**Background**
We sell toys for children from three years up through shops and online. The range lacks a pet that moves about and shows moods. We need a remote-controlled robotic toy cat that travels across the floor, bows, sits and stretches, plays sounds, and shows expressions on a lit face. Planned volume is 100,000 a year.

**Goals**
- Travel at 0.2 m/s or more while standing, on hard floors and low-pile rugs, and steer.
- Reach any posture from standing within 1 s, and hold it with the motors off.
- Give 1 h of mixed play per charge: driving a quarter of the time, changing posture a twentieth. Recharge within 3 h.
- Let a child turn the head by hand. Respond to a stroke on the head. Light up the ears.

**Constraints**
- Standing, it fits a gift box 240 mm long, 175 mm wide and 260 mm high inside. Mass is at most 700 g.
- It obeys our present infrared handset (940 nm), charges through a standard USB-C plug (body 12.35 × 6.5 mm), and runs at 3.7 V nominal.
- It meets EN 71-1 and EN 62115. Whatever a child can grip stands a 90 N pull. The battery is reached only with a tool, and the fasteners stay with the toy.
- A leg forced with 15 N at the paw, or a cat pressed down to the floor, must not break anything.
- It is used indoors and dry.
- Factory cost is at most 15 US dollars, packed.

The maker is a mid-sized toy factory with a toolroom, moulding, decorating and assembly lines. Its regular suppliers cover circuit boards, motors, batteries, springs, pressed and turned metal, die castings, rubber, textiles and packaging.

## Design

**What the cat has to carry**

The largest posture load comes when the cat bows. The front wheel's axle lies 27 mm ahead of the shoulder and 78 mm below it, so the lever is at most 82.5 mm. With half the weight on the front pair, a 560 g cat needs at most 2.75 N × 82.5 mm = 0.23 N m, and a 700 g cat 0.28 N m. Half is on the safe side, because paws that reach forward leave more weight on the rear.

A child is worse. The toe tip lies 97 mm from the shoulder, so 15 N there makes 1.46 N m, six times what the motor needs. The drive must give way before it breaks.

**Wheels in the paws, legs in pairs**

True walking needs at least two driven joints a leg, so eight drives. The 15 dollar limit rules that out. Wheels under the belly would be cheap, but the belly changes height with every bow. I put driven wheels in the front paws, one motor each, so that the cat steers by their difference. Free rollers go in the rear paws.

One drive per leg would still mean four posture gearboxes. Each is about 31 mm thick, so two side by side take 61 mm, and only 59 mm is left between the inner ends of the leg journals. Left and right legs therefore share a shaft: one at the shoulders, 70° forward and 20° back, and one at the hips, 30° forward and 60° back. Elbows and knees are rigid. Two posture drives give the bow, the sit and the stretch.

The gearboxes are 52 mm long and stand one behind the other in a torso about 168 mm long. The main board stands across the gap between them, and the cell lies low in the rump, under the rear gearbox.

**A posture drive that holds without power**

A spur train alone would sink when the motor stops. A one-start worm of module 0.6 on a 7.2 mm pitch diameter has a lead angle of 4.8°, which holds at a friction of 0.1. The margin is small, as the tangent of that angle is 0.083. The train is 26 × 2.6 × 2.6 × 2.8 = 492 to 1. A 130-size motor at 13,000 rpm then turns the legs at 158°/s unloaded; I plan on 100°/s at light load. I rate each drive at 0.25 N m, with 0.31 N m at its current limit.

**A clutch, then a stop**

Locked to the worm, the 15 N push would put 1,460 / 11.2 = 130 N on an output tooth 6 mm wide. With a form factor of 0.3 that is 90 MPa, too much for acetal. So the output gear runs free on a bush and drives through six ramps. A nylon dog is pressed against them by a spring of about 7.1 N/mm, compressed 8.7 mm on the crests, which gives 62 N. I estimate that it slips between 0.35 N m greased and 0.5 N m dry: above the motor's peak, and about 31 MPa in the teeth.

A slipping leg could wind up its wires. A lug on the clutch cup therefore meets ribs in the gearbox, set beyond the poses in which a pressed-down cat comes to rest on the floor.

The cross shaft is 4 mm bright hexagon bar, C45, sawn, turned and tapped at the ends. Bar bought as a hexagon needs no milled flats or keys. Its weakest section is the 3.2 mm clip groove: 500 N mm / 6.4 mm³ = 78 MPa in shear when the clutch slips. With 15 N at the paw and the leg against its stop it is 1,460 / 6.4 = 228 MPa, which cold-drawn C45 still bears. Each leg's hexagon socket is 18 mm deep and 0.06 mm tight at its floor, so the leg has no play on the shaft. An 18 mm journal in the torso wall and an inner web carries the leg's side loads.

**Driving from the forearm**

A 030-size motor lies in each forearm. Its worm drives 57 to 1 onto a 24 mm wheel with a soft tyre, 24.6 mm across when fitted. At 183 rpm that gives 0.24 m/s, and 0.02 N m gives 1.6 N of push a wheel.

There is no clutch here, because the tyre skids first. With 10 N pressed on one wheel and a friction of 0.8, it lets go at 0.10 N m, which puts 15 N on teeth 4 mm wide, or 21 MPa.

**A face the handset can see through**

LEDs on one board shine through a walled grid, an opal diffuser and a black mask behind a smoked visor. Switching cells changes the eyes, which is cheaper than a display and follows the domed face. Mask and visor are polycarbonate dyed to pass 940 nm, and the diffuser has a hole before the receiver. One LED under each ear lights its hollow. A copper foil under the crown senses a stroke.

The head turns 30° each way on a hollow post. An O-ring gives friction, and a lug between two ribs protects the wires.

**Moulds that earn their cost**

At 100,000 a year the shells are injection moulded in ABS, with walls of 1.6 mm, 1.8 mm in the head, and mostly 0.7° of draft. Link, upper shell, cap and hub are each one shape for all four legs, so one mould makes 400,000 pieces. The two posture gearboxes are identical. Gears, wheels and rollers are acetal; worms and dogs are nylon, so that unlike plastics rub at worm and clutch. One moulded compound gear serves eight places in the posture drives and forearms.

Motors, cell, speaker, switch, potentiometers, pins, clips and screws are bought.

**Power and wires**

A 0.65 Ah pouch cell feeds everything. The bridges limit each leg pair to 1 A and each wheel to 0.6 A. With 0.35 A for sound and logic the peak is about 3.6 A, against 4 A for the cell's plug and fuse and 6.5 A for the cell itself.

The head's leads pass through the neck post, with a loop in the chest. Each wheel motor's pair runs through the shoulder journal and down the leg. The leads of the ear LEDs and the touch foil end at the face board, the others at the main board.

**Building and opening it**

Gearboxes, paws and head are closed as units. Badge, cell socket, gearboxes and board go into the lower torso. The shafts are run to the standing pose and the legs pressed on in a jig, each with one axial screw. The upper torso, with the head on it, is plugged in and closed by six screws. The cell goes in last, behind a belly door with two captive screws, so it can be changed without opening the torso.

**Check against the brief**

- Box: met; 214 × 154 × 233 mm standing.
- Mass: estimated at 560 g; to be weighed. At 700 g the bow would need 0.28 N m, above the 0.25 N m rating but under the peak; if the cat weighs over about 615 g, it needs a stronger posture drive.
- Speed: 0.24 m/s planned; to be tested, as are rugs. The soles clear the floor by 8.5 mm in front and 5.5 mm behind, but the guard round each front wheel's gear clears it by only about 2 mm and will drag in a rug's pile. A larger wheel or a smaller axle gear has to be worked out.
- Steering: not shown; the rear rollers don't swivel and must skid sideways in a turn, so it has to be tried on floor and rug.
- Posture within 1 s: 0.7 s for the longest move at light load; to be tested under the cat's weight.
- Holding unpowered: to be tested, because the worm's margin is small.
- One hour: 0.25 × 1.0 A for wheels, 0.05 × 1.6 A for legs and about 0.2 A for the rest make 0.53 A, or 1.2 h from a full cell; to be tested.
- Recharge: 0.65 Ah / 0.3 A = 2.2 h plus the taper, about 2.5 h; to be tested.
- Head turn, stroke, ear lights, handset, USB-C and 3.7 V: provided for; handset range to be tested.
- Battery access: met, as a screwdriver is needed. The screws stay in the door by their threads alone; how well they hold when someone pulls while turning is to be tested.
- Forced leg and pressed-down cat: the clutch gives way. The stops bypass it and should bear 1.8 N m against the 1.46 N m needed; to be tested.
- 90 N pull: missed across a paw whose leg is against its stop, where it makes over 7 N m and would break the ribs inside the gearbox. Before release each leg needs its own stop between link and torso, met just before those ribs and tested at 90 N, because 8.7 N m at the toe tip would shear the cross shaft too. A plain lug won't do: between link and torso lie 3 mm, which inside the upper leg shell leave it a face of about 2.4 × 5 mm at a radius of 14 mm. There 8.7 N m makes 620 N, or 52 MPa, more than ABS bears. A place further out or a stronger material, and the torso wall behind the stop, have to be worked out. The model still lacks these leg stops. Sideways, 90 N at a paw 80 mm below its joint puts about 850 N on the journal's inner web, 8.5 mm from the torso wall. On an edge of 1.2 × 18 mm that is 39 MPa, too near ABS's limit, so the web needs to be thicker. All other pulls, EN 71-1 and EN 62115: to be tested.
- Cost: not costed; parts, assembly and packing must be added up against the 15 dollars before release. Paired legs, shared leg pieces, one gearbox design and few metal parts serve it.

Trade-offs I accept: once a forearm leans a little over 20° forward on the floor, its heel touches and the wheel lifts, so the cat drives only near standing. Hind toes and forearms share a track, so the controller keeps the hips at most 30° further forward than the shoulders. The gears have grease but no seals against dust.

design.py (build123d, millimetres) builds the pieces and their assembly, and ends with product, the parts list, where each made piece names the folder of its shop programs. Its other words: bodies: what moves as one, the first standing still; joins: how the copies of a body hold; joints: a tree, each at 0 in the pose drawn; holds_by: the pair that keeps a setting, or hand, or load; stops: copies that meet at the end of a range; couples: gears, screws, belts and cables; rolls: how it runs on the floor; springs: their two ends; cables: drawn only; order: each copy with the way it comes from, and how far; show: about six seconds of the product at work; along: threaded on before the wire is fixed; yearly: how many are made in a year; spec: the ratings, loads, sizes and flows of such a product; drives: what moves each axis. Part 1 of 3:

FILE: design.py
"""Remote-controlled robot cat. It looks along -y; +x is its left."""

import math
from bisect import bisect
from functools import cache
from itertools import accumulate

from build123d import *


# ---------------------------------------------------------------- mouldings and screws
WALL = 1.6
RIB = 1.2
DRAFT, BOSS_DRAFT = 0.7, 0.55
GAP = 0.15
GATE_SINK = 0.4  # keeps a gate's stub off the next piece
SCREW_D, SCREW_L = 2.3, 8  # tapping screw
PILOT_D, PILOT_DEEP, CLEAR_D = 1.8, 7.5, 2.6
POST_D, WELL_D, WELL_OUT, WELL_FLOOR, SOCKET = 4.8, 5.2, 8, 1.6, 1
PIN_D, PIN_L, PIN_BOSS = 2, 28, 4.2  # ISO 2338 pins

# ---------------------------------------------------------------- skeleton
SHOULDER_Z = 90
HIP_Y, HIP_Z = 93, 84
THIGH = 35  # shoulder to elbow, hip to knee
KNEE_BEND = 24
TRACK_X = 55.5  # middle of a lower leg
NECK_Y, HEAD_Z = -17, 114  # the head's origin
HEAD_TURN, NECK_RANGE = -19, 30
SHOULDER_RANGE, HIP_RANGE = [-20, 70], [-60, 30]  # forward is positive

# ---------------------------------------------------------------- head, about its origin
HEAD_R, HEAD_MID, HEAD_CROWN, HEAD_CHIN, HEAD_FULL = 57.5, 41.5, 60, 42.5, 2.3
HEAD_FLOOR, HEAD_WALL, LIP = 1, 1.8, 1.2
HEAD_SCREWS, HEAD_SEAT = [(39.5, 22.5), (-39.5, 22.5)], -14
VISOR_HALF, VISOR_LOW, VISOR_HIGH, VISOR_MID, VISOR_FULL, VISOR_EDGE = 43, 15, 82, 48, (2.3, 3), -42
FACE_WALL, FACE_SEAT, FACE_BOARD_Y = 1.5, -28, -33.5
VISOR_WALL, MASK_UNDER, DIFFUSER_UNDER = 1.6, (1.8, 3), (3.04, 4.14)  # depths under the head's skin
FACE_SCREWS = [(17, 84.5), (-17, 84.5), (13, 11), (-13, 11)]
FACE_OUTLINE = [(14, 19.5, 4), (33, 30, 4), (33, 64, 4), (18, 74, 4)]  # right half of board, grid and diffuser
FACE_POSTS = [(0, 63), (10.5, 27.5), (-10.5, 27.5)]
BOARD_T, SMALL_BOARD_T = 1.6, 1.2
EYE_X, EYE_Z, EYE_R, STAR_WAIST, LINE = 19, 48, 12, 4.6, 1.1
NOSE = [(0, 44.2, 0.6), (3, 47, 0.6)]
EYE_CELL, TONGUE_CELL = 12.6, (25, 38.6)  # half the square of walls round an eye; the z of the walls under and over the tongue
MOUTH = [(0, 25.2, 2), (3.7, 31.5, 8), (4.7, 36.2, 0.8), (0, 38.2, 5)]
LIP_LINE, JAW_LINE = [(0, 42.9), (3, 41.3), (5, 41.7), (5.9, 42.8)], [(4.2, 35.5), (5.1, 39.6)]
WHISKERS = [[(21, 33.6), (27, 33.4)], [(20.5, 31), (26, 28.4)]]
SPARKS, SPARK_D = [[(-22.8, 62), (-25, 65.4)], [(-25, 61.8), (-28.4, 62.9)]], (0.8, 2)  # drops, from the point to the round end
STATUS_Z, INFRARED, INFRARED_WINDOW = 22.3, (12, 67), 6
EAR_AT, EAR_TURN, EAR_FLARE = (38, -13.6), 17, 0.3
EAR_ROWS = [(66, -31, 17.4, 30), (80, -27, 16.8, 28), (90, -22.8, 15.6, 25.5), (100, -17, 13.2, 21), (108, -10.8, 9.6, 15)]  # z, inner, outer, depth
EAR_POINT = [(114, -5.2, 6.3, 9.4), (117.4, -1.6, 4.1, 4.7), (118.8, 0.9, 2.1, 1)]
EAR_HOLLOW, EAR_FOOT, EAR_FULL, EAR_WALL = 111, 70, 2.8, 1.6
EAR_SCREWS, EAR_TAB, EAR_TAB_LOW, EAR_TAB_Y = [(35, 80), (-35, 80)], 13.5, 76, (-1.9, -0.4)  # these screws also pin the ears
GUIDE = [(14.4, 76.2, 0.8), (12, 98, 50), (1.8, 116.6, 1.2), (-8.2, 107.8, 30), (-16.2, 98.4, 0.8), (1.2, 91.6, 30)]
GUIDE_RIM, GUIDE_PROUD, GUIDE_BACK, GUIDE_WEB = 2.1, 0.4, 2, 0.8
EAR_PEG, GUIDE_GATE = (1, 105.5), (0, 97)
EAR_LED, LED_POD = (35, -4.4, 90.4), (3.5, -8, 1.6, 2.4)  # under the LED's flange; its holder's half width, front
EAR_SEAM, SEAM_W, SEAM_DEEP = 3.6, 0.6, 0.25  # behind the ear's face
DISC_X, DISC_Z, DISC_PAD, DISC_D, DISC_FACE, DISC_PROUD, DISC_BORE = 54.6, 47, 40, 38, 30, 5.6, 24
SPEAKER_Y, SPEAKER_Z, CLAMP_X, CLAMP_Y = 50.5, 46, 20, 43.5
NECK_D, NECK_FLANGE, FLANGE_T, NECK_SCREW_X = 22, 29, 2.4, 7.6
NECK_LUG, NECK_LUG_R, NECK_STOP, NECK_KEY = 8, 21, 4, 3.2  # the lug's tip and reach, its stops' width, the keys under the post
RING_CORD, RING_SQUEEZE = 2.5, 0.45  # friction O-ring, 50 Shore

# ---------------------------------------------------------------- torso
CHEST_ROWS = [(2, 40, 52, 125), (24, 39, 52, 123), (44, 36, 54, 118.5), (56, 33.5, 55.5, 115.5), (66, 30.5, 58, 112.5)]  # y, half width, belly, back
CHEST_FRONT, CHEST_NOSE, CHEST_FULL = -36.5, 2.3, (2.7, 2.2)
RUMP_ROWS = [(60, 36.5, 54, 117.5), (70, 38.5, 51.8, 120.3), (82, 39.7, 50.3, 122.3), (95, 40, 49.6, 123)]
RUMP_END, RUMP_TAIL, RUMP_FULL, WAIST_Y, WAIST_DRAFT = 131, 2.3, (2.35, 2.25), 62, 2
PAD_X, PAD_D = 40.5, 38  # flat round each leg's journal
SEAM = [(-60, 85.5), (-26, 85.5), (-23.6, 82.5), (-22, 82.5), (-19.2, SHOULDER_Z), (19.2, SHOULDER_Z), (21.4, HIP_Z), (160, HIP_Z)]
TORSO_SCREWS = [(x * s, y) for x, y in ((28.5, -13.5), (27.5, 79), (16, 116.5)) for s in (1, -1)]
TORSO_SEAT, WEB_X = 100, 31.2  # the webs are each leg's inner bearing
COLLAR_Y, COLLAR_Z, COLLAR_SLOPE, COLLAR_HALF, COLLAR_LONG = -5, 114, 15, 33, 31.2
COLLAR_TAB = [(3.6, 101.5), (6, 106.3)]
COLLAR_PEG_X, NECK_WELL_D, NECK_FLOOR = 29, 51, 109.7
BADGE = [(4.8, 71), (11.6, 85.5), (8.6, 91)]
BADGE_FRONT, BADGE_BACK, HEART_Z, HEART_PIXEL = -38.8, -31.2, 82, 1.9
BADGE_FLANGE, BADGE_FLANGE_T, BADGE_FLANGE_LOW = 2, 2.3, 73.5  # its width, its greatest thickness and its lower end
CHEST_DISH = (-18, 11, 6)  # y, half width, half length
FLANK_MARKS = [[(69.4, 97.5), (70.6, 97.5), (70.6, 104), (67.6, 104), (67.6, 103), (69.4, 103)], [(69.4, 105.3), (70.6, 105.3), (70.6, 107.5), (69.4, 107.5)]]  # y, z
TAIL_Y, TAIL_Z, TAIL_SLOPE, TAIL_BOSS = 117, 122, 17, 17
TAIL_ROWS = [(-5, -10, 5.5, 6.8), (4, -6.3, 10, 7.2), (14, -1.5, 17.5, 8.3), (26, 1.8, 22.5, 9), (38, 2.8, 22.8, 9)]  # z, front, back, half width
TAIL_TIP, TAIL_SLOT = 48, (18.6, 26, 37, 0.8)  # the recess in its back: front edge, from z, to z, depth
TAIL_NECK, TAIL_BARB, BARB_LAND, BARB_LEAD, TAIL_CORE_LEAN = 10.6, 13.6, 0.7, 2.5, 21
BAY_HALF, BAY_Y0, BAY_Y1, BAY_TOP, BAY_LEDGE = 22, 68.7, 107.3, 64.3, 1.4  # the door lies on the ledge all round
DOOR_SEAT, DOOR_SCREW_X, DOOR_POST_TOP = 62.4, 18.1, 70.3
CAPTIVE_L, CAPTIVE_NECK, CAPTIVE_D, CAPTIVE_HOLE = 12, 6, 1.7, 2  # the door's screw: its length, its waist's length and diameter, and the door's hole, which its thread doesn't pass
CELL, CELL_PAD = (25, 37, 8), (20, 30, 0.8)  # 802535 pouch cell with its protection board, on foam tape
CELL_SOCKET_AT, CELL_SOCKET, CELL_PLUG, CELL_SOCKET_Z = (-19, 77), (5.6, 13.8, 9), (4.5, 11.8, 6.9), 63.3  # PH 2.0, 5 poles, in the bay's roof
MAIN_Y, MAIN_OUTLINE = 40, [(14, 58.2, 1), (27, 68.5, 1), (27, 106, 1), (21, 111.5, 1)]
USB_X, CHARGE_X, CHARGE_WINDOW, SWITCH_X, SWITCH_Z = -8.2, 0.8, 2.4, 7.5, 59.9
BOARD_FUNNEL = (2.2, 3.5)  # how far the upper shell's slots for the main board open to each side, and over what height
PLUG_HIGH, PLUG_PITCH = 8, 2  # JST PH
LOOP_Z = 70  # the foot of the service loop in the neck's leads
MAIN_SOCKETS = {  # x, z, the way it faces along y, poles, and whether the row is upright
    "shoulder sensor": (21.5, 101.5, -1, 3, True), "speaker": (21.5, 93, -1, 2, True), "left wheel": (21.5, 85.5, -1, 2, True), "shoulder motor": (21.5, 77, -1, 2, True),
    "face": (-21.5, 97.5, -1, 7, True), "hip motor": (-22, 85.5, 1, 2, True), "right wheel": (-21.5, 77, -1, 2, True), "cell": (-18, 71, 1, 5, False), "hip sensor": (16.5, 69.5, 1, 3, False)}
FACE_SOCKETS = {"main": (0, 50.5, 1, 7, True), "left ear": (21, 63.8, 1, 2, False), "right ear": (-21, 63.8, 1, 2, False)}
FOIL_PAD, SENSOR_PADS, SENSOR_HOLE, POT_LEGS = (-4.6, 70), (0, -12.2), 6, [(-3, -8.6), (0, -8.6), (3, -8.6)]

# ---------------------------------------------------------------- legs: upper about the joint, lower about the elbow or knee
LEG_X = 41
UPPER_ROWS = [(-46, 16, 23.2), (-35, 17.4, 24.2), (-18, 18.4, 26), (-8, 18.5, 26.6), (0, 18.5, 26.8)]  # z, half length, depth
UPPER_TOP, UPPER_FULL, UPPER_WALL, BAND_Z = 18.5, 2.7, 1.6, -18
ELBOW_D, ELBOW_X = 12, 66.5
CAP_OUT, CAP_BAND_X, CAP_BAND, CAP_EDGE = 1.9, 47, 0.35, [(LEG_X, -9), (70, -14)]
CAP_DIMPLES = [(4.6, 14.6, 55), (4.6, 14.6, -55), (4.6, 14.6, 0), (2.2, 15, 115), (2.2, 15, -115)]  # diameter, radius, angle from the top
HUB_D, HUB_X = 18, 71.8
HUB_SEAT, HUB_FLOOR = 65.5, 1.3
LINK_X0, LINK_X1, LINK_TOP, LINK_END = 43.5, 61.5, 54, -42
LINK = [(11.7, LINK_END, 4.2), (12.9, -18), (12.9, 12.9, 12.5)]
LINK_SEAM, LINK_LINE = [(56, -38), (56, -26), (53, -26), (53, -22), (56, -22), (56, BAND_Z + 0.6)], 0.3  # x, z of the seam down its front and back; the depth of its lines
JOURNAL_D, JOURNAL_X, LINK_BOSS, HEX_DEEP, HEX_LAND, WIRE_WAY = 18, 29.5, 8, 18, 2.8, 5.8
LEG_SCREWS, LEG_SEAT = [-THIGH, -THIGH + 10], 47.9
LOWER_ROWS = [(-47.5, -48.5, -4, 18.4), (-43, -49.5, 0.6, 20), (-36, -48.3, 4.6, 20), (-26, -45.3, 8, 18.6), (-16, -40.6, 8.7, 16.2), (-6, -32.6, 8, 13), (5, -21, 6, 9.6)]  # z, front, back, half width
LOWER_FULL, SOLE_Z, LOWER_PEAK = 2.4, -46.5, (-21.5, 3.2)
TOE_NOTCH = [(-50, -31.4), (-42.3, -36, 6), (-41.2, SOLE_Z)]
TOE_LOBES = [(0, -41.8, -44.5, 9.8, 14.4), (-8.2, -41.2, -44.5, 9, 11.8), (8.2, -41.2, -44.5, 9, 11.8)]  # centre, half width, radius
HOOK_X, HOOK_TOP, HOOK_T = 10.8, -39, 2.2
STUMP_HALF, STUMP_X, STUMP_TOP = 7, 5.8, 15  # the lower leg's neck inside the link
LOWER_DISC, LOWER_DISC_D, LOWER_DISC_X = (-21, -34.5), 21, 21.6
LOWER_MARK = [(-6.5, -18.5), (-3.3, -12.5), (-9.7, -12.5)]
LOWER_SCREWS, LOWER_SEAT = [(-26, -6.7), (3.2, -20.5)], -2
WHEEL_D, WHEEL_W, RIM_D, AXLE_Y = 24, 8, 18, -27
ROLLER_D, TYRE_STRETCH, RIM_RIDGE = 16, 0.8, 0.5

# ---------------------------------------------------------------- drives
MODULE, LAST_MODULE, SHIFT, BACKLASH = 0.6, 0.8, 0.3, 0.06
PINION, WHEEL, OUTPUT, AXLE_GEAR = 10, 26, 28, 22  # teeth
FACE, PINION_FACE, LAST_FACE, OUTPUT_FACE, GEAR_HUB, GEAR_BORE = 4, 5, 7, 6, 0.5, 2.1
GEAR_WEB, GEAR_RIM = 2, 5.3  # a wheel is cored out to its web, inside the rim's radius
WORM_D, WORM_L, WORM_AT, LEAD = 7.2, 10, 2, math.pi * MODULE
STAGE = MODULE * (PINION + WHEEL) / 2
WORM_CENTRES = MODULE * (WHEEL / 2 - SHIFT) + WORM_D / 2
MOTOR_130 = dict(d=20.1, flats=15.1, long=25, boss=6.1, boss_high=1.6, shaft=2, shaft_long=9, mesh=8.6, tags=6.6)
MOTOR_030 = dict(d=15.5, flats=12, long=18.6, boss=4.8, boss_high=1.2, shaft=1.5, shaft_long=9, mesh=8, tags=5)
CASE_X, WORM_X = 13.7, -5.7  # inner face of a gearbox half; plane of motor, worm and parting
CASE = [(-13.4, -16, 3), (35.2, -16, 3), (35.2, 16.6, 3), (23.5, 28.3, 3), (-13.4, 28.3, 2)]
CASE_SCREWS = [(-10.2, -12.8), (32.2, -13), (21.2, 26)]
CASE_LUGS, LUG_X, LUG_V, LUG_T = {-1: 22, 1: -9}, 19.8, 7, 2.6
TRAIN_ANGLES = [-25, 10, 87]  # from the output to each gear in turn
SHAFT_FLATS, SHAFT_X = 4, 62  # bright hexagon bar, h9
HEX_PRESS = 0.06  # how much tighter the hexagons of clutch cup and link are, so that the legs have no play on the shaft
CLIP_GROOVE, GROOVE_W, SHAFT_THREAD, SHAFT_DRILL, SHAFT_CHAMFER = 3.2, 0.7, 6, 7.5, 0.4  # groove for DIN 6799 size 3.2; M2 in each end
BUSH_D, BUSH_FLANGE, BUSH_X, CLIP_X, CLIP_T = 7, 10, 12.1, 17.4, 0.6
BUSH_JOURNAL = 7.6  # its bore in the gearbox passes a fitted E-clip, 7.3 across at most
DOG_D, DOG_TEETH, DOG_TOOTH, DOG_FLANK, DOG_T = 12.8, 6, 1, 50, 2.4  # the ramps lean DOG_FLANK from the axis
CUP_BORE, JAWS, JAW_L, JAW_PLAY, DOG_TRAVEL = 10.1, 3, 5, 0.1, 1.5
SPRING_D, SPRING_WIRE, SPRING_FREE, SPRING_COILS = 9.6, 1.2, 22.5, 5
STOP_AT, STOP_HALF, STOP_R, STOP_HIGH = 250, 15, 10, 4  # the clutch cup's lug, with the shoulders standing: its angle, half its width, reach and height
STOP_RANGE, STOP_RIB = (-70, 115), 14  # its travel, which lets a cat that is pressed down lie on the floor first, and the width of the ribs that it meets
BRACE_R, BRACE_SPAN = 8.1, 34  # the braces along the cup behind those ribs: where they start, and the angle that they span
KEY_W, KEY_R, KEY_L = 1.8, 2.9, 4.5  # the cup's key, which lets the potentiometer on one way only: in mid track at mid travel
SENSOR_X, SENSOR_POSTS, SENSOR_OUTLINE = -23.5, [(5.5, 12.5), (-5.5, 12.5)], (-9, 9, -14.5, 16.5)
WHEEL_TRAIN_ANGLE, WHEEL_WORM_X, FOREARM_PINS_X = 31, -3, (0, -3, 0)

# ---------------------------------------------------------------- bought switch and speaker
SLIDE_SWITCH_L = 8.6  # body length along the travel
SLIDE_SWITCH_W = 4.4  # body width
SLIDE_SWITCH_H = 4.5  # body height, along the lever
SLIDE_SWITCH_TURN = 90  # 0: lever up from the board, 90: lever level with the board
SLIDE_SWITCH_MID = 2.2  # height of the body's middle above the board
SLIDE_SWITCH_LEVER = 4  # how far the lever stands out
SLIDE_SWITCH_LEVER_X = 2  # lever size along the travel
SLIDE_SWITCH_LEVER_Y = 1.5  # lever size across
SLIDE_SWITCH_TRAVEL = 2  # travel from one position to the next
SLIDE_SWITCH_WAYS = 2  # positions
SLIDE_SWITCH_PINS = [[-2, 0], [0, 0], [2, 0]]  # pins' places on the board, x and y
SLIDE_SWITCH_PEGS = [-4.1, 4.1]  # x of the frame's solder legs, if it has them
SLIDE_SWITCH_PIN = 0.6  # pin width
SPEAKER_D = 28  # outside diameter
SPEAKER_H = 5  # depth over all
SPEAKER_RIM = 2  # width of the gasket on the rim
SPEAKER_RIM_H = 0.6  # gasket thickness, as clamped
SPEAKER_SQUEEZE = 0.3  # how much thicker the foam gasket is when free
SPEAKER_TRAY = 2.6  # basket depth, rim to floor
SPEAKER_FLOOR = 22  # diameter of the basket's floor
SPEAKER_CUP = 13.5  # magnet cup diameter
SPEAKER_VENT = 2.2  # vents in the floor

ELBOW_Z = SHOULDER_Z - THIGH
KNEE_Y, KNEE_Z = HIP_Y + THIGH * math.sin(math.radians(KNEE_BEND)), HIP_Z - THIGH * math.cos(math.radians(KNEE_BEND))
AXLE, ROLLER_AXLE = (AXLE_Y, WHEEL_D / 2 - ELBOW_Z), (AXLE_Y, ROLLER_D / 2 - KNEE_Z)
CASE_OUT = CASE_X + WALL
FLANGE_Z = HEAD_Z + HEAD_FLOOR + HEAD_WALL + RING_CORD - RING_SQUEEZE - NECK_FLOOR
BAY_Y, CELL_Z = (BAY_Y0 + BAY_Y1) / 2, BAY_TOP - CELL_PAD[2] - CELL[2]
DOOR_SCREWS, DOOR_HEAD = [(s * DOOR_SCREW_X, BAY_Y) for s in (1, -1)], DOOR_SEAT - CAPTIVE_NECK
TYRE_FITTED = math.sqrt(WHEEL_D ** 2 + RIM_D ** 2 - (RIM_D - TYRE_STRETCH) ** 2)  # across the tread, once it is stretched on its rim
OUTPUT_X = BUSH_X - OUTPUT_FACE
DOG_X = OUTPUT_X - DOG_TOOTH - 0.1
SPRING_L = DOG_X - DOG_T + BUSH_X


# ---------------------------------------------------------------- drawing tools
def sin(angle):
    return math.sin(math.radians(angle))


def cos(angle):
    return math.cos(math.radians(angle))


def tan(angle):
    return math.tan(math.radians(angle))


def turned(point, angle):
    """A point (u, v) or corner (u, v, radius) turned about the origin."""
    u, v, *radius = point
    return (u * cos(angle) - v * sin(angle), u * sin(angle) + v * cos(angle), *radius)


def both_sides(half):
    """A symmetric outline from its right half, listed upward."""
    return [*half, *((-u, *rest) for u, *rest in reversed(half) if u)]


def oblong(u0, u1, v0, v1, radius=0):
    (u0, u1), (v0, v1) = sorted((u0, u1)), sorted((v0, v1))
    return [(u0, v0, radius), (u1, v0, radius), (u1, v1, radius), (u0, v1, radius)]


def spot(axis, u, v, at):
    """The point (u, v) of the plane across an axis; u and v keep the order x, y, z."""
    return Vector({"x": (at, u, v), "y": (u, at, v), "z": (u, v, at)}[axis])


def outline(corners, axis, at, grow=0):
    """A closed wire through corners (u, v) or (u, v, radius), listed anticlockwise and moved out by grow."""
    points = [Vector(*c[:2]) for c in corners]
    runs = []
    for k, corner in enumerate(corners):
        come = (points[k] - points[k - 1]).normalized()
        go = (points[(k + 1) % len(points)] - points[k]).normalized()
        bend = math.atan2(come.cross(go).Z, come.dot(go))
        out = Vector(come.Y + go.Y, -come.X - go.X).normalized()
        apex = points[k] + out * (grow / math.cos(bend / 2))
        if len(corner) > 2 and corner[2]:
            radius = max(corner[2] + grow * math.copysign(1, bend), 0.15)
            leg = radius * math.tan(abs(bend) / 2)
            crown = apex - out * math.copysign(radius / math.cos(bend / 2) - radius, bend)
            runs.append([apex - come * leg, crown, apex + go * leg])
        else:
            runs.append([apex])
    runs = [[spot(axis, p.X, p.Y, at) for p in run] for run in runs]
    edges = []
    for run, following in zip(runs, runs[1:] + runs[:1]):
        if len(run) > 1:
            edges.append(Edge.make_three_point_arc(*run))
        edges.append(Edge.make_line(run[-1], following[0]))
    return Wire(edges)


def prism(corners, axis, tip, root, draft=DRAFT, grow=0):
    """An outline drawn along an axis: true to size at its tip, wider by the draft at its root."""
    return Solid.make_loft([outline(corners, axis, tip, grow), outline(corners, axis, root, grow + abs(root - tip) * tan(draft))], ruled=True)


def peg(d, axis, at, tip, root, draft=DRAFT):
    """A round boss or core pin along an axis: d across at its tip, wider by the draft at its root."""
    start, end = spot(axis, *at, tip), spot(axis, *at, root)
    plane, length = Plane(start, z_dir=end - start), abs(root - tip)
    return Solid.make_cone(d / 2, d / 2 + length * tan(draft), length, plane) if draft else Solid.make_cylinder(d / 2, length, plane)


def block(x0, x1, y0, y1, z0, z1):
    return Solid.make_box(abs(x1 - x0), abs(y1 - y0), abs(z1 - z0), Plane((min(x0, x1), min(y0, y1), min(z0, z1))))


def ridge(axis, at, width, tip, root, draft=DRAFT):
    """A rib from at[0] to at[1] in the plane across an axis, with square ends."""
    a, b = Vector(*at[0]), Vector(*at[1])
    along = (b - a).normalized()
    side = Vector(along.Y, -along.X) * (width / 2)
    return prism([(p.X, p.Y) for p in (a + side, b + side, b - side, a - side)], axis, tip, root, draft)


def sector(inner, outer, start, end):
    """Corners of a lug between two radii and two angles."""
    return [turned((inner, 0), start), turned((outer, 0), start), turned((outer, 0), end), turned((inner, 0), end)]


def hexagon(flats):
    return [turned((flats / 2 / cos(30), 0), 60 * k) for k in range(6)]


def quadrant(a, b, n, steps):
    """Evenly spaced points from (a, 0) to (0, b) on an oval of fullness n (2 is an ellipse), the last left off."""
    fine = [(a * abs(cos(k * 0.3)) ** (2 / n), b * sin(k * 0.3) ** (2 / n)) for k in range(301)]
    run = [0, *accumulate(math.dist(p, q) for p, q in zip(fine, fine[1:]))]
    points = []
    for k in range(steps):
        i = bisect(run, run[-1] * k / steps) - 1
        share = (run[-1] * k / steps - run[i]) / (run[i + 1] - run[i])
        points.append(tuple(p + (q - p) * share for p, q in zip(fine[i], fine[i + 1])))
    return points


def oval(axis, at, u0, u1, v0, v1, n=2, mid=None, seam=2):
    """A smooth closed section, widest at v = mid; n is its fullness, or (above, below)."""
    u, half, mid = (u0 + u1) / 2, (u1 - u0) / 2, (v0 + v1) / 2 if mid is None else mid
    above, below = n if isinstance(n, tuple) else (n, n)
    upper, lower = quadrant(half, v1 - mid, above, 6), quadrant(half, mid - v0, below, 6)
    right = [(0, v0 - mid), *((a, -b) for a, b in lower[:0:-1]), *upper, (0, v1 - mid)]
    points = [spot(axis, u + a, mid + b, at) for a, b in both_sides(right)]
    return Wire([Edge.make_spline(points[seam:] + points[:seam], periodic=True, parameters=list(range(len(points) + 1)))])


def flowing(rows, count):
    """Rows at even steps on curves that pass through the given rows and never overshoot them."""
    steps = [math.hypot(b[0] - a[0], max(abs(v - u) for u, v in zip(a[1:], b[1:]))) for a, b in zip(rows, rows[1:])]
    rates = [[(v - u) / h for u, v in zip(a, b)] for a, b, h in zip(rows, rows[1:], steps)]
    slopes = [rates[0], *([2 * p * q / (p + q) if p * q > 0 else 0 for p, q in zip(a, b)] for a, b in zip(rates, rates[1:])), rates[-1]]
    out = []
    for i in range(count):
        s, k = i * sum(steps) / (count - 1), 0
        while k < len(steps) - 1 and s > steps[k]:
            s, k = s - steps[k], k + 1
        t, h = s / steps[k], steps[k]
        out.append([(1 + 2 * t) * (1 - t) ** 2 * a + t * (1 - t) ** 2 * h * p + t * t * (3 - 2 * t) * b + t * t * (t - 1) * h * q
                    for a, b, p, q in zip(rows[k], rows[k + 1], slopes[k], slopes[k + 1])])
    return out


def inward(rows, wall):
    """Rows (place, low, high, low, high) moved in by a wall, square to their slope."""
    out = []
    for k, row in enumerate(rows):
        a, b = rows[max(k - 1, 0)], rows[min(k + 1, len(rows) - 1)]
        out.append((row[0], *(row[i] + wall * math.hypot(1, (b[i] - a[i]) / (b[0] - a[0])) * (1 if i % 2 else -1) for i in range(1, 5))))
    return out


def dome(row, tip, n, mid):
    """Rows that close a row toward the place tip, starting at the tip; n is the fullness, or one for u and one for v."""
    at, u0, u1, v0, v1 = row
    u, (nu, nv), rows = (u0 + u1) / 2, n if isinstance(n, tuple) else (n, n), []
    for fv in (0.04, 0.2, 0.36, 0.52, 0.66, 0.78, 0.88, 0.95, 0.99):
        along = (1 - fv ** nv) ** (1 / nv)
        fu = (1 - along ** nu) ** (1 / nu)
        rows.append((at + (tip - at) * along, u + (u0 - u) * fu, u + (u1 - u) * fu, mid + (v0 - mid) * fv, mid + (v1 - mid) * fv))
    return rows


def skin(axis, rows, count, n, mid=None, seam=2):
    """A smooth solid along an axis through rows (place, u0, u1, v0, v1)."""
    return Solid.make_loft([oval(axis, *row, n, mid, seam) for row in flowing(rows, count)])


def spun(corners):
    """A solid of revolution about z from corners (radius, height) or (radius, height, edge radius)."""
    return Solid.revolve(Face(outline(corners, "y", 0)), 360, Axis.Z)


def within(body, features):
    """Posts and ribs trimmed where they run into a curved wall."""
    return [solid for feature in features for solid in (feature & body).solids()]


def post(axis, at, tip, root):
    return peg(POST_D, axis, at, tip, root, BOSS_DRAFT)


def pilot(axis, at, tip, root, deep=PILOT_DEEP):
    way = math.copysign(1, root - tip)
    return peg(PILOT_D + 0.08 - 2 * deep * tan(BOSS_DRAFT), axis, at, tip + way * deep, tip - way * 0.5, BOSS_DRAFT)


def pin_seat(at, mouth, side, middle=0):
    """A blind seat for one end of a steel pin: close in the half at side -1, easy in the other, and drafted from the seat to its mouth."""
    d, floor, land = PIN_D + (0.05 if side < 0 else 0.14), middle + side * (PIN_L / 2 + 0.15), middle + side * (PIN_L / 2 - 2.6)
    if side * (land - mouth) < 0.5:
        return peg(d, "x", at, floor, mouth - side, 0)
    return peg(d, "x", at, floor, land, 0) + peg(d, "x", at, land, mouth - side)


def well(axis, at, seat, root):
    """The tube in which a screw is sunk; the post of the other shell stands on seat."""
    return peg(WELL_OUT, axis, at, seat - math.copysign(SOCKET, root - seat), root, BOSS_DRAFT)


def well_bore(axis, at, seat, root):
    return peg(WELL_D, axis, at, seat + math.copysign(WELL_FLOOR, root - seat), root, BOSS_DRAFT)


def well_end(axis, at, seat, root):
    """The screw's hole, and the socket that locates the post."""
    way = math.copysign(1, root - seat)
    return [peg(CLEAR_D, axis, at, seat + way * WELL_FLOOR, seat, 0), peg(POST_D + 0.2, axis, at, seat, seat - way * (SOCKET + 0.2), 8)]


def facing(at, z_dir, x_dir=None):
    return Plane(at, x_dir=x_dir, z_dir=z_dir).location


def moved_on(point, length, angle):
    return (point[0] + length * cos(angle), point[1] + length * sin(angle))


# Gear centres: of a posture gearbox from its output (third, second, first gear), and of a forearm (idler, first gear)
TRAIN = list(accumulate(zip((LAST_MODULE * (PINION + OUTPUT) / 2, STAGE, STAGE), TRAIN_ANGLES), lambda p, step: moved_on(p, *step), initial=(0, 0)))[1:]
MOTOR_U, MOTOR_V = TRAIN[2][0] - MOTOR_130["mesh"], TRAIN[2][1] + WORM_CENTRES
IDLER = moved_on(AXLE, MODULE * (AXLE_GEAR + WHEEL) / 2, WHEEL_TRAIN_ANGLE)
WHEEL_FIRST = moved_on(IDLER, STAGE, WHEEL_TRAIN_ANGLE)
WHEEL_MOTOR_Y, WHEEL_MOTOR_Z = WHEEL_FIRST[0] - MOTOR_030["mesh"], WHEEL_FIRST[1] + WORM_CENTRES
TRAIN_X = [WORM_X - FACE / 2 + k * (FACE + GEAR_HUB) for k in (2, 1, 0)]
WHEEL_FIRST_X = WHEEL_WORM_X + FACE / 2
IDLER_X = WHEEL_FIRST_X - FACE - GEAR_HUB
AXLE_GEAR_X = WHEEL_FIRST_X - FACE - PINION_FACE

HEAD = Pos(0, NECK_Y, HEAD_Z) * Rot(0, 0, HEAD_TURN)
EAR = Pos(*EAR_AT, 0) * Rot(0, 0, EAR_TURN)
COLLAR_PLANE = Pos(0, COLLAR_Y, COLLAR_Z) * Rot(COLLAR_SLOPE, 0, 0)
TAIL, TAIL_PLANE = Pos(0, TAIL_Y, TAIL_Z), Rot(-TAIL_SLOPE, 0, 0)
GEARBOXES = [Pos(0, 0, SHOULDER_Z) * Rot(0, 180, 0), Pos(0, HIP_Y, HIP_Z) * Rot(0, 0, 180)]
LEG_AXES = [(0, SHOULDER_Z), (HIP_Y, HIP_Z)]


def gearbox_feet():
    """Where the gearboxes' lugs lie on the lower torso shell."""
    return [(box * Pos(side * LUG_X, u, LUG_V)).position - Vector(0, 0, LUG_T / 2) for box in GEARBOXES for side, u in CASE_LUGS.items()]


# ---------------------------------------------------------------- head; a body's wall gives the same body that much further in
@cache
def head_ball(wall=0):
    radius, floor = HEAD_R - wall, HEAD_FLOOR + wall - 0.3
    crown, chin = HEAD_CROWN - wall, HEAD_CHIN - wall
    rim = radius * math.sqrt(1 - ((HEAD_MID - floor) / chin) ** 2)
    lower = [(r, HEAD_MID - h) for r, h in quadrant(radius, chin, 2, 9) if r > rim + 4]
    upper = [(r, HEAD_MID + h) for r, h in quadrant(radius, crown, HEAD_FULL, 10)]
    top = HEAD_MID + crown
    with BuildPart() as ball:
        with BuildSketch(Plane.XZ.rotated((0, 0, -80))):
            with BuildLine():
                Spline((rim, floor), *lower[:0:-1], *upper, (1, top))
                Polyline((1, top), (0, top), (0, floor), (rim, floor))
            make_face()
        revolve(axis=Axis.Z)
    return ball.part.solid()


@cache
def head_body(wall=0):
    """The ball with a flat pad on each side and a flat floor, all drafted from the seam."""
    side, floor, lean = DISC_X - wall, HEAD_FLOOR + wall, 70 * tan(DRAFT)
    with BuildPart() as body:
        add(head_ball(wall))
        add([peg(DISC_PAD - 2 * wall, "x", (0, DISC_Z), s * (side + 1), s * 40, 8) for s in (1, -1)])
        add(prism(both_sides([(side - lean, -70), (side, 0), (side - lean, 70)]), "z", -5, 110, 0), mode=Mode.INTERSECT)
        add(prism(both_sides([(0, floor), (70, floor + lean), (70, 110)]), "x", -70, 70, 0), mode=Mode.INTERSECT)
    return body.part.solid()


@cache
def visor_prism(grow, front=-HEAD_R - 2, back=FACE_SEAT + 5):
    """The visor's outline drawn along y, wider toward the back."""
    sizes = [(y, grow + (y - VISOR_EDGE) * tan(DRAFT)) for y in (front, back)]
    return Solid.make_loft([oval("y", y, -VISOR_HALF - g, VISOR_HALF + g, VISOR_LOW - g, VISOR_HIGH + g, VISOR_FULL, VISOR_MID) for y, g in sizes], ruled=True)


def head_notches():
    """Holes on the seam: for the neck post, and for the side discs with their keys."""
    discs = [peg(DISC_BORE + 0.3, "x", (0, DISC_Z), s * 50, s * (DISC_X + 0.5), 0) for s in (1, -1)]
    keys = [block(s * 50, s * (DISC_X + 0.5), -DISC_BORE / 2 - 1.8, DISC_BORE / 2 + 1.8, DISC_Z - 1.7, DISC_Z + 1.7) for s in (1, -1)]
    return [peg(NECK_D + 0.4, "z", (0, 0), 0.5, 5, 0), *discs, *keys]


def ear_slots():
    """For each ear's tab, and before it for a 3 mm LED and its flange, which slide in from the seam."""
    (led_x, y, led_z), slots = EAR_LED, []
    for (x, z), s in zip(EAR_SCREWS, (1, -1)):
        slots.append(block(x - EAR_TAB / 2 - 0.3, x + EAR_TAB / 2 + 0.3, -2.3, LIP + 0.1, z, z + 19))
        for r, low, high in ((1.55, -5, 6), (1.95, -0.05, 1.05)):
            slots.append(prism([(s * led_x - r, y - r, r - 0.05), (s * led_x + r, y - r, r - 0.05), (s * led_x + r, -2), (s * led_x - r, -2)], "z", led_z + low, led_z + high, 0))
    return slots


def led_holders():
    """They stand under the ears. Each LED shines up into its ear's white hollow, which lights the whole outline evenly from behind."""
    (x, _, z), (half, front, under, over) = EAR_LED, LED_POD
    sections = [oblong(s * x - half, s * x + half, z - under, z + over) for s in (1, -1)]
    outside = [prism(corners, "y", front, -2) - head_ball(HEAD_WALL * 0.7) for corners in sections]
    return outside + within(head_ball(HEAD_WALL / 2), [prism(corners, "y", -2, -30) for corners in sections])


def make_head_front():
    with BuildPart() as shell:
        add(head_body())
        add(block(-70, 70, 0, 70, -5, 110), mode=Mode.SUBTRACT)
        add(head_body(HEAD_WALL / 2 + 0.08) & block(-70, 70, -1, LIP, -5, 110))  # lip
        add(head_body(HEAD_WALL), mode=Mode.SUBTRACT)
        add(led_holders())
        add([*head_notches(), *ear_slots()], mode=Mode.SUBTRACT)
        posts = [(at, tip, deep) for places, tip, deep in ((HEAD_SCREWS, HEAD_SEAT, PILOT_DEEP), (EAR_SCREWS, EAR_TAB_Y[0], 20), (FACE_SCREWS, FACE_SEAT, 6)) for at in places]
        add(within(head_ball(HEAD_WALL / 2), [post("y", at, tip, -50) for at, tip, deep in posts]))
        add(visor_prism(GAP), mode=Mode.SUBTRACT)
        add([pilot("y", at, tip, -50, deep) for at, tip, deep in posts], mode=Mode.SUBTRACT)
    return shell.part


def head_wells():
    return [well_bore("y", at, seat, 45) for places, seat in ((HEAD_SCREWS, HEAD_SEAT), (EAR_SCREWS, EAR_TAB_Y[1])) for at in places]


def speaker_grille():
    holes = [(0, 0), *(turned((4.6, 0), 60 * k) for k in range(6)), *(turned((9.2, 0), 30 * k) for k in range(12))]
    return [peg(2.6, "y", (x, SPEAKER_Z + z), HEAD_R + 0.5, SPEAKER_Y + 1, 0) for x, z in holes]


def make_head_rear():
    stop_x = turned((NECK_LUG / 2, NECK_LUG_R), -NECK_RANGE)[0]
    with BuildPart() as shell:
        add(head_body())
        add(block(-70, 70, -70, 0, -5, 110), mode=Mode.SUBTRACT)
        add(head_body(HEAD_WALL / 2 - 0.1) & block(-70, 70, -1, LIP + 0.2, -5, 110), mode=Mode.SUBTRACT)  # takes the lip
        add(head_body(HEAD_WALL), mode=Mode.SUBTRACT)
        inside = [well("y", at, HEAD_SEAT, 45) for at in HEAD_SCREWS] + [peg(WELL_OUT, "y", at, EAR_TAB_Y[1], 45, BOSS_DRAFT) for at in EAR_SCREWS]
        inside += [post("y", (s * CLAMP_X, SPEAKER_Z), CLAMP_Y, 60) for s in (1, -1)]
        inside += [peg(SPEAKER_D + 2.8, "y", (0, SPEAKER_Z), SPEAKER_Y - 2, 60)]
        inside += [prism(oblong(s * (stop_x + 0.2), s * (stop_x + NECK_STOP), 0, 7.5), "y", 9, 35) for s in (1, -1)]  # neck stops
        add(within(head_body(HEAD_WALL / 2), inside))
        add(peg(SPEAKER_D + 0.3, "y", (0, SPEAKER_Z), SPEAKER_Y, SPEAKER_Y - 3, 2), mode=Mode.SUBTRACT)
        add(peg(SPEAKER_D - 3, "y", (0, SPEAKER_Z), 60, SPEAKER_Y - 1) & head_ball(HEAD_WALL + 0.05), mode=Mode.SUBTRACT)
        add([*head_notches(), *head_wells(), *speaker_grille()], mode=Mode.SUBTRACT)
        add([hole for at in HEAD_SCREWS for hole in well_end("y", at, HEAD_SEAT, 45)], mode=Mode.SUBTRACT)
        add([peg(CLEAR_D, "y", at, 2, -1, 0) for at in EAR_SCREWS], mode=Mode.SUBTRACT)
        add([pilot("y", (s * CLAMP_X, SPEAKER_Z), CLAMP_Y, 60) for s in (1, -1)], mode=Mode.SUBTRACT)
    return shell.part


def face_lugs(y):
    """Four screw lugs that reach in to the visor's skirt."""
    return [prism(oblong(x - 3, x + 3, z + math.copysign(2.8, z - VISOR_MID), z - math.copysign(10, z - VISOR_MID), 2.6), "y", y, y + FACE_WALL, 0) for x, z in FACE_SCREWS]


def make_visor():
    with BuildPart() as visor:
        add(head_ball() & visor_prism(0, back=FACE_SEAT + FACE_WALL))
        add(face_lugs(FACE_SEAT))
        add(head_ball(VISOR_WALL) & visor_prism(-FACE_WALL), mode=Mode.SUBTRACT)
        with Locations(*[Plane.XZ.offset(-FACE_SEAT).location * Pos(x, z) for x, z in FACE_SCREWS]):
            Cylinder(CLEAR_D / 2, 4, mode=Mode.SUBTRACT)
    return visor.part


def face_openings():
    """Eyes, nose, mouth, whiskers and status light, as a sketch in x and z."""
    with BuildSketch() as eye:
        Circle(EYE_R)
        Circle(EYE_R - LINE, mode=Mode.SUBTRACT)
        for angle in (0, 90):  # the bridges hold the dark quarters
            Rectangle(3 * EYE_R, 3.2, rotation=angle, mode=Mode.SUBTRACT)
        with BuildLine():
            for k in range(4):
                Line(turned((EYE_R, -LINE / 2), 90 * k), turned((EYE_R, LINE / 2), 90 * k))
                Spline(turned((EYE_R, LINE / 2), 90 * k), turned((7, 1.3), 90 * k), turned((STAR_WAIST, 0), 90 * k + 45), turned((1.3, 7), 90 * k), turned((LINE / 2, EYE_R), 90 * k))
        make_face()
    strokes = [[(s * x, z) for x, z in line] for line in (*WHISKERS, JAW_LINE, *zip(LIP_LINE, LIP_LINE[1:])) for s in (1, -1)]
    with BuildSketch() as face:
        with Locations((EYE_X, EYE_Z), (-EYE_X, EYE_Z)):
            add(eye.sketch)
        add([Face(outline(both_sides(half), "z", 0)) for half in (NOSE, MOUTH)])
        for a, b in strokes:
            with Locations((Vector(a) + Vector(b)) / 2):
                SlotCenterToCenter(math.dist(a, b), LINE, rotation=math.degrees(math.atan2(b[1] - a[1], b[0] - a[0])))
        for a, b in SPARKS:
            angle, (thin, thick) = math.degrees(math.atan2(b[1] - a[1], b[0] - a[0])), SPARK_D
            corners = [(0, -thin / 2, thin / 3), (math.dist(a, b) + thick / 2, -thick / 2, thick / 3), (math.dist(a, b) + thick / 2, thick / 2, thick / 3), (0, thin / 2, thin / 3)]
            add(Face(outline(corners, "z", 0)).moved(Pos(*a) * Rot(0, 0, angle)))
        with Locations((0, STATUS_Z)):
            SlotOverall(7, 1.6)
    return face.sketch


def face_windows():
    with BuildPart() as windows:
        with BuildSketch(Plane.XZ.offset(40)):
            add(face_openings())
        extrude(amount=HEAD_R - 40)
    return windows.part


def make_face_mask():
    """Black dome close behind the visor. Like the visor it is dyed, with no carbon black, and lets the handset's 940 nm through."""
    with BuildPart() as mask:
        add(head_ball(MASK_UNDER[0]) & visor_prism(-FACE_WALL - GAP, back=FACE_SEAT + 2 * FACE_WALL))
        add(face_lugs(FACE_SEAT + FACE_WALL))
        add(head_ball(MASK_UNDER[1]) & visor_prism(-2 * FACE_WALL - GAP), mode=Mode.SUBTRACT)
        add(within(head_ball(sum(MASK_UNDER) / 2), [post("y", at, FACE_BOARD_Y, -HEAD_R) for at in FACE_POSTS]))
        add([pilot("y", at, FACE_BOARD_Y, -HEAD_R, 14) for at in FACE_POSTS], mode=Mode.SUBTRACT)
        add(peg(2.4, "y", (0, HEAD_MID), MASK_UNDER[1] - GATE_SINK / 2 - HEAD_R, MASK_UNDER[1] + 1 - HEAD_R, 20), mode=Mode.SUBTRACT)  # over the diffuser's gate
        add(face_windows(), mode=Mode.SUBTRACT)
        with Locations(*[Plane.XZ.offset(-FACE_SEAT - FACE_WALL).location * Pos(x, z) for x, z in FACE_SCREWS]):
            Cylinder(CLEAR_D / 2, 4, mode=Mode.SUBTRACT)
    return mask.part


def post_ways():
    return [peg(POST_D + 0.3, "y", at, FACE_BOARD_Y, -HEAD_R, BOSS_DRAFT) for at in FACE_POSTS]


def make_diffuser():
    with BuildPart() as diffuser:
        add(head_ball(DIFFUSER_UNDER[0]) & prism(both_sides(FACE_OUTLINE), "y", -HEAD_R, FACE_BOARD_Y, 0))
        add([head_ball(DIFFUSER_UNDER[1]), *post_ways(), peg(INFRARED_WINDOW, "y", INFRARED, FACE_BOARD_Y, -HEAD_R, 0)], mode=Mode.SUBTRACT)
    return diffuser.part


def make_face_board():
    """Its y is the head's z, and its LEDs look along its z."""
    with BuildPart() as board:
        with BuildSketch():
            add(Face(outline(both_sides(FACE_OUTLINE), "z", 0)))
            with Locations(*FACE_POSTS):
                Circle(1.35, mode=Mode.SUBTRACT)
        extrude(amount=SMALL_BOARD_T)
    return board.part


def grid_walls():
    """A square round each eye with a diamond in it, which parts the star from the four arcs of its ring; between the eyes, cells for nose and lips, tongue and status light."""
    inner, outer, low, high = EYE_X - EYE_CELL, FACE_OUTLINE[1][0] - 0.8, EYE_Z - EYE_CELL, EYE_Z + EYE_CELL
    walls = [[(-outer, high), (outer, high)], *([(-inner, z), (inner, z)] for z in TONGUE_CELL)]
    for s in (1, -1):
        diamond = [moved_on((s * EYE_X, EYE_Z), EYE_CELL, 90 * k) for k in range(5)]
        walls += [[(s * inner, FACE_OUTLINE[0][1] + 0.9), (s * inner, high)], [(s * inner, low), (s * outer, low)], *zip(diamond, diamond[1:])]
    return walls


def make_light_grid():
    """Walls that give each feature of the face a lit cell of its own."""
    edge = both_sides(FACE_OUTLINE)
    with BuildPart() as grid:
        add(prism(edge, "y", -HEAD_R, FACE_BOARD_Y, grow=-0.4))
        add(prism(edge, "y", FACE_BOARD_Y, -HEAD_R, grow=-1.7), mode=Mode.SUBTRACT)
        add([ridge("y", line, 0.95, -HEAD_R, FACE_BOARD_Y) for line in grid_walls()])
        add([peg(POST_D + 2.8, "y", at, -HEAD_R, FACE_BOARD_Y) for at in FACE_POSTS])
        add(post_ways(), mode=Mode.SUBTRACT)
        add(head_ball(DIFFUSER_UNDER[1] + 0.03), mode=Mode.INTERSECT)
    return grid.part


def before_ear(wall=0):
    """All in front of the left ear's flat face."""
    return prism([(-50, 40), (wall - 0.5, 40), (wall + 0.7, 140), (-50, 140)], "x", -60, 60, 0).moved(EAR)


def ear_loft(rows, count):
    """The left ear's rows lie about its own front face."""
    flare = Matrix([[1, EAR_FLARE, 0, 0], [0, 1, 0, 0], [0, 0, 1, 0]])
    return Solid.make_loft([oval("z", *row, EAR_FULL, 0).transform_geometry(flare) for row in flowing(rows, count)]).moved(EAR)


def ear_seam():
    """A line up both flanks; the ear is one moulding"""
    rows = inward([(z, u0, u1, -depth, depth) for z, u0, u1, depth in EAR_ROWS + EAR_POINT[:1]], SEAM_DEEP)
    return block(-40, 40, EAR_SEAM, EAR_SEAM + SEAM_W, EAR_FOOT + 1, EAR_POINT[0][0] - 0.5).moved(EAR) - ear_loft(rows, 18)


@cache
def ear_body(wall=0):
    rows = inward([(z, u0, u1, -depth, depth) for z, u0, u1, depth in EAR_ROWS + ([] if wall else EAR_POINT)], wall)
    if wall:
        rows += dome(rows[-1], EAR_HOLLOW + 4.8 * (EAR_WALL - wall), 1.7, 0)[::-2][:-1]
    return (ear_loft(rows, 16 if wall else 24) - before_ear(wall)).solid()


def ear_window():
    return prism(GUIDE, "y", GUIDE_BACK, -3, 1, 0.09).moved(EAR)


def ear_tab_hole():
    """It lies along the window, so that one slide draws both."""
    (x, z), ahead = EAR_SCREWS[0], Vector(sin(EAR_TURN), -cos(EAR_TURN), 0)
    return Solid.make_cylinder(CLEAR_D / 2 + 0.25, 3.6, Plane(Vector(x, sum(EAR_TAB_Y) / 2, z) - ahead * 1.8, z_dir=ahead))


@cache
def make_ear_left():
    x = EAR_SCREWS[0][0]
    with BuildPart() as ear:
        add(ear_body())
        add(ear_seam(), mode=Mode.SUBTRACT)
        add([ear_body(EAR_WALL), head_ball(-GAP), block(0, 70, -40, 40, 50, EAR_FOOT)], mode=Mode.SUBTRACT)
        add(within(ear_body(EAR_WALL / 2), [prism(oblong(x - EAR_TAB / 2, x + EAR_TAB / 2, *EAR_TAB_Y), "z", EAR_TAB_LOW, EAR_POINT[-1][0], BOSS_DRAFT, -0.04)]))
        add([ear_window(), ear_tab_hole()], mode=Mode.SUBTRACT)
    return ear.part


@cache
def make_ear_guide_left():
    """A milky pink window, lit from the ear's hollow; the centre covers all but its rim."""
    with BuildPart() as guide:
        add(prism(GUIDE, "y", GUIDE_BACK, -GUIDE_PROUD, 0))
        add(prism(GUIDE, "y", GUIDE_WEB, -1, 0, -GUIDE_RIM), mode=Mode.SUBTRACT)
        add(peg(2.2, "y", EAR_PEG, 0, 3, 0), mode=Mode.SUBTRACT)
    return guide.part


@cache
def make_ear_centre_left():
    with BuildPart() as centre:
        add(prism(GUIDE, "y", GUIDE_WEB, -GUIDE_PROUD, 0, -GUIDE_RIM - 0.1))
        add(peg(2, "y", EAR_PEG, GUIDE_BACK + 0.6, GUIDE_WEB, 0))
    return centre.part


def mirrored(piece):
    with BuildPart() as other:
        add(piece.mirror(Plane.YZ))
    return other.part


def make_ear_right():
    return mirrored(make_ear_left())


def make_ear_guide_right():
    return mirrored(make_ear_guide_left())


def make_ear_centre_right():
    return mirrored(make_ear_centre_left())


def make_side_ring():
    bore, face, out = DISC_BORE / 2, DISC_FACE / 2, DISC_D / 2
    with BuildPart() as ring:
        add(spun([(bore, 0), (out, 0), (out - 0.1, 2.2, 1.2), (face + 1.2, 3.5, 1), (face + 0.3, 3.5), (face, DISC_PROUD, 0.8), (bore + 0.4, DISC_PROUD), (bore, 2.8)]))
        add(spun([(bore + 1.4, -1), (out - 1.3, -1), (out - 1.7, 1.2), (face + 0.8, 1.9), (bore + 1.6, 1.9)]), mode=Mode.SUBTRACT)
    return ring.part


def make_side_centre():
    bore, top, back = DISC_BORE / 2 - 0.09, DISC_PROUD - 0.4, -HEAD_WALL - 0.35
    with BuildPart() as centre:
        add(spun([(bore - 1.4, back - 1.5), (bore + 3, back - 1.5), (bore + 2.95, back), (bore + 0.065, back), (bore, 2.6), (bore - 0.3, top, 0.4),
                  (7.8, top), (7.5, top - 0.4), (0, top - 0.4), (0, top - 1.9), (bore - 1.7, top - 1.9)]))
        add([prism(oblong(s * (bore - 1.2), s * (bore + 1.3), -1.5, 1.5), "z", back + HEAD_WALL, back, 2) for s in (1, -1)])  # keys
        with Locations((bore - 1, 0, top), (1 - bore, 0, top)):
            Box(3.4, 1.6, 0.8, mode=Mode.SUBTRACT)
    return centre.part


def make_speaker_clamp():
    high = SPEAKER_Y - 1.1 - CLAMP_Y
    with BuildPart() as clamp:
        add(prism(oblong(-CLAMP_X - 3.5, CLAMP_X + 3.5, -3.5, 3.5, 3), "z", 0, -WELL_FLOOR, 2))
        add(peg(SPEAKER_D - 0.4, "z", (0, 0), high, -WELL_FLOOR, 1.5))
        add(peg(SPEAKER_D - 3.4, "z", (0, 0), -WELL_FLOOR, high, 1.5), mode=Mode.SUBTRACT)
        with Locations((CLAMP_X, 0), (-CLAMP_X, 0)):
            Cylinder(CLEAR_D / 2, 4, mode=Mode.SUBTRACT)
    return clamp.part

def make_neck_post():
    top, half = FLANGE_Z + FLANGE_T, NECK_LUG / 2
    with BuildPart() as neck:
        add(peg(NECK_D - 0.2, "z", (0, 0), 0, FLANGE_Z))
        with BuildSketch(Plane.XY.offset(FLANGE_Z)):
            Circle(NECK_FLANGE / 2)
            add(Face(outline(both_sides([(half + (NECK_LUG_R - NECK_D / 2) * tan(NECK_RANGE), NECK_D / 2), (half, NECK_LUG_R)]), "z", 0)))  # a flank meets each stop flat
        extrude(amount=FLANGE_T)
        add(peg(NECK_D - 3.5, "z", (0, 0), top, 0), mode=Mode.SUBTRACT)
        add([post("z", (s * NECK_SCREW_X, 0), 0, top) for s in (1, -1)])
        add([pilot("z", (s * NECK_SCREW_X, 0), 0, top, top) for s in (1, -1)], mode=Mode.SUBTRACT)
        add(prism(oblong(-NECK_KEY / 2, NECK_KEY / 2, -NECK_D, NECK_D), "z", NECK_KEY + 0.2, 0, 1, 0.1), mode=Mode.SUBTRACT)
    return neck.part


# ---------------------------------------------------------------- torso
@cache
def chest_body(wall=0):
    rows = inward([(y, -half, half, low, high) for y, half, low, high in CHEST_ROWS], wall)
    return skin("y", dome(rows[0], CHEST_FRONT + wall, CHEST_NOSE, HIP_Z) + rows, 22, CHEST_FULL, HIP_Z, 3)


@cache
def rump_skin(wall=0):
    rows = inward([(y, -half, half, low, high) for y, half, low, high in RUMP_ROWS], wall)
    return skin("y", rows + dome(rows[-1], RUMP_END - wall, RUMP_TAIL, HIP_Z)[::-1], 18, RUMP_FULL, HIP_Z, 4)


@cache
def rump_body(wall=0):
    y, lean = WAIST_Y + wall, 50 * tan(WAIST_DRAFT)
    return (rump_skin(wall) & prism([(y + lean, HIP_Z - 50), (140, HIP_Z - 50), (140, HIP_Z + 50), (y + lean, HIP_Z + 50), (y, HIP_Z)], "x", -50, 50, 0)).solid()


def journal_pad(y, z, wall):
    x, lean = PAD_X - wall, 25 * tan(DRAFT)
    return peg(PAD_D - 2 * wall, "x", (y, z), -45, 45, 0) & prism(both_sides([(x - lean, z - 25), (x, z), (x - lean, z + 25)]), "y", y - 25, y + 25, 0)


@cache
def torso_body(wall=0):
    with BuildPart() as body:
        add(chest_body(wall))
        add(block(-50, 50, -50, 50, -wall, 40).moved(COLLAR_PLANE), mode=Mode.SUBTRACT)
        add(peg(NECK_WELL_D + 2 * wall, "z", (0, COLLAR_Y), NECK_FLOOR - wall, 130), mode=Mode.SUBTRACT)  # room for the chin
        add(rump_body(wall))
        add([journal_pad(y, z, wall) for y, z in LEG_AXES])
        add((peg(TAIL_BOSS - 2 * wall, "z", (0, 0), 2, -28, 4) & block(-25, 25, -25, 25, -40, -wall).moved(TAIL_PLANE)).moved(TAIL))
    return body.part.solid()


@cache
def torso_hollow():
    return torso_body() - torso_body(WALL)


def below_seam(low=30):
    return prism([(SEAM[0][0], low), (SEAM[-1][0], low), *SEAM[::-1]], "x", -80, 80, 0)


def torso_notches():
    """Holes on the seam: the four leg bearings and the badge's window."""
    bearings = [peg(JOURNAL_D + 0.3, "x", at, s * (PAD_X - 4), s * (PAD_X + 0.5), 0) for at in LEG_AXES for s in (1, -1)]
    return [*bearings, prism(both_sides(BADGE), "y", CHEST_FRONT - 0.5, BADGE_BACK, 0, GAP)]


def back_openings():
    """For the neck's wires and screws, the collar's pegs and the tail."""
    holes = [prism(oblong(-4, 4, NECK_Y - 6, NECK_Y + 6, 3), "z", NECK_FLOOR + 0.5, NECK_FLOOR - 4, 0), peg(TAIL_NECK, "z", (0, TAIL_Y), TAIL_Z + 3, TAIL_Z - 6, 0)]
    for s in (1, -1):
        holes += [peg(CLEAR_D, "z", (s * NECK_SCREW_X, NECK_Y), NECK_FLOOR + 0.5, NECK_FLOOR - 3, 0), peg(2.2, "z", (s * COLLAR_PEG_X, COLLAR_Y), COLLAR_Z + 1, COLLAR_Z - 3, 0)]
    return holes


def flank_marks():
    cuts = [prism(mark, "x", s * 20, s * 45, 0) for mark in FLANK_MARKS for s in (1, -1)]
    return [cut - rump_body(0.3) for cut in cuts]


def bearing_webs(half, above, root):
    """One shell's share of the legs' inner bearings; each web ends so far above its leg's axis."""
    return [ridge("z", [(s * WEB_X, y - half), (s * WEB_X, y + half)], RIB, z + above, root, BOSS_DRAFT) - peg(JOURNAL_D + 0.1, "x", (y, z), -45, 45, 0) for y, z in LEG_AXES for s in (1, -1)]


def make_torso_upper():
    top, (flare, lead_in) = MAIN_OUTLINE[-1][1], BOARD_FUNNEL
    slot = [(BOARD_T / 2 + GAP + flare, top - 1.6 - lead_in), (BOARD_T / 2 + GAP, top - 1.5), (BOARD_T / 2 + GAP, top + 0.3)]
    with BuildPart() as shell:
        add(torso_hollow())
        add(below_seam(), mode=Mode.SUBTRACT)
        inside = [post("z", at, TORSO_SEAT, 125) for at in TORSO_SCREWS]
        inside += [ridge("z", [(s * 12, MAIN_Y - 3.4), (s * 12, MAIN_Y + BOARD_T + 3.4)], RIB, top - 1.5 - lead_in, 125) for s in (1, -1)]  # hold the main board
        inside += bearing_webs(JOURNAL_D / 2, 5, 125)
        add(within(torso_body(WALL / 2), inside))
        add(prism([(MAIN_Y + BOARD_T / 2 + y, z) for y, z in both_sides(slot)], "x", -15, 15, 0), mode=Mode.SUBTRACT)
        add(spun([(NECK_D / 2, NECK_FLOOR - 3.4), (NECK_D / 2 + 2.1, NECK_FLOOR - 3.4), (NECK_D / 2 + 1.9, HEAD_Z + HEAD_FLOOR - 0.05), (NECK_D / 2 + 0.15, HEAD_Z + HEAD_FLOOR - 0.05)]).moved(Pos(0, NECK_Y, 0))
            - torso_body(WALL / 2))  # the head's seat
        keys = [ridge("z", [(0, NECK_Y + s * (NECK_D / 2 - 2.6)), (0, NECK_Y + s * (NECK_D / 2 + 1))], NECK_KEY, NECK_FLOOR + NECK_KEY, NECK_FLOOR - 3.2) for s in (1, -1)]
        add([key - torso_body(WALL / 2) for key in keys])  # they take the neck's torque
        add([*torso_notches(), *back_openings(), *flank_marks()], mode=Mode.SUBTRACT)
        add([pilot("z", at, TORSO_SEAT, 125) for at in TORSO_SCREWS], mode=Mode.SUBTRACT)
    return shell.part


def bay(grow=0, top=BAY_TOP, draft=DRAFT):
    return prism(oblong(-BAY_HALF, BAY_HALF, BAY_Y0, BAY_Y1, 2), "z", top, 45, draft, grow)


def belly_wells():
    return [well_bore("z", at, TORSO_SEAT, 48) for at in TORSO_SCREWS]


def cell_socket_outline():
    (x, y), (wide, long, _) = CELL_SOCKET_AT, CELL_SOCKET
    return oblong(x - wide / 2, x + wide / 2, y - long / 2, y + long / 2)


def belly_openings():
    """For a USB-C plug's body (12.35 x 6.5), the charge light, the switch's lever and the cell's socket."""
    y = MAIN_Y + BOARD_T
    usb = prism(oblong(USB_X - 6.3, USB_X + 6.3, y - 1.7, y + 5.1, 2), "z", 58.1, 52, 1)
    switch = prism(oblong(SWITCH_X - 3, SWITCH_X + 3, y + 0.6, y + 3.8, 1), "z", 58.1, 52, 1)
    light = peg(CHARGE_WINDOW, "z", (CHARGE_X, y + 0.4), 58.1, 52, 1)
    return [usb, light, switch, prism(cell_socket_outline(), "z", BAY_TOP + 4.5, BAY_TOP - 0.5, 0, 0.09)]
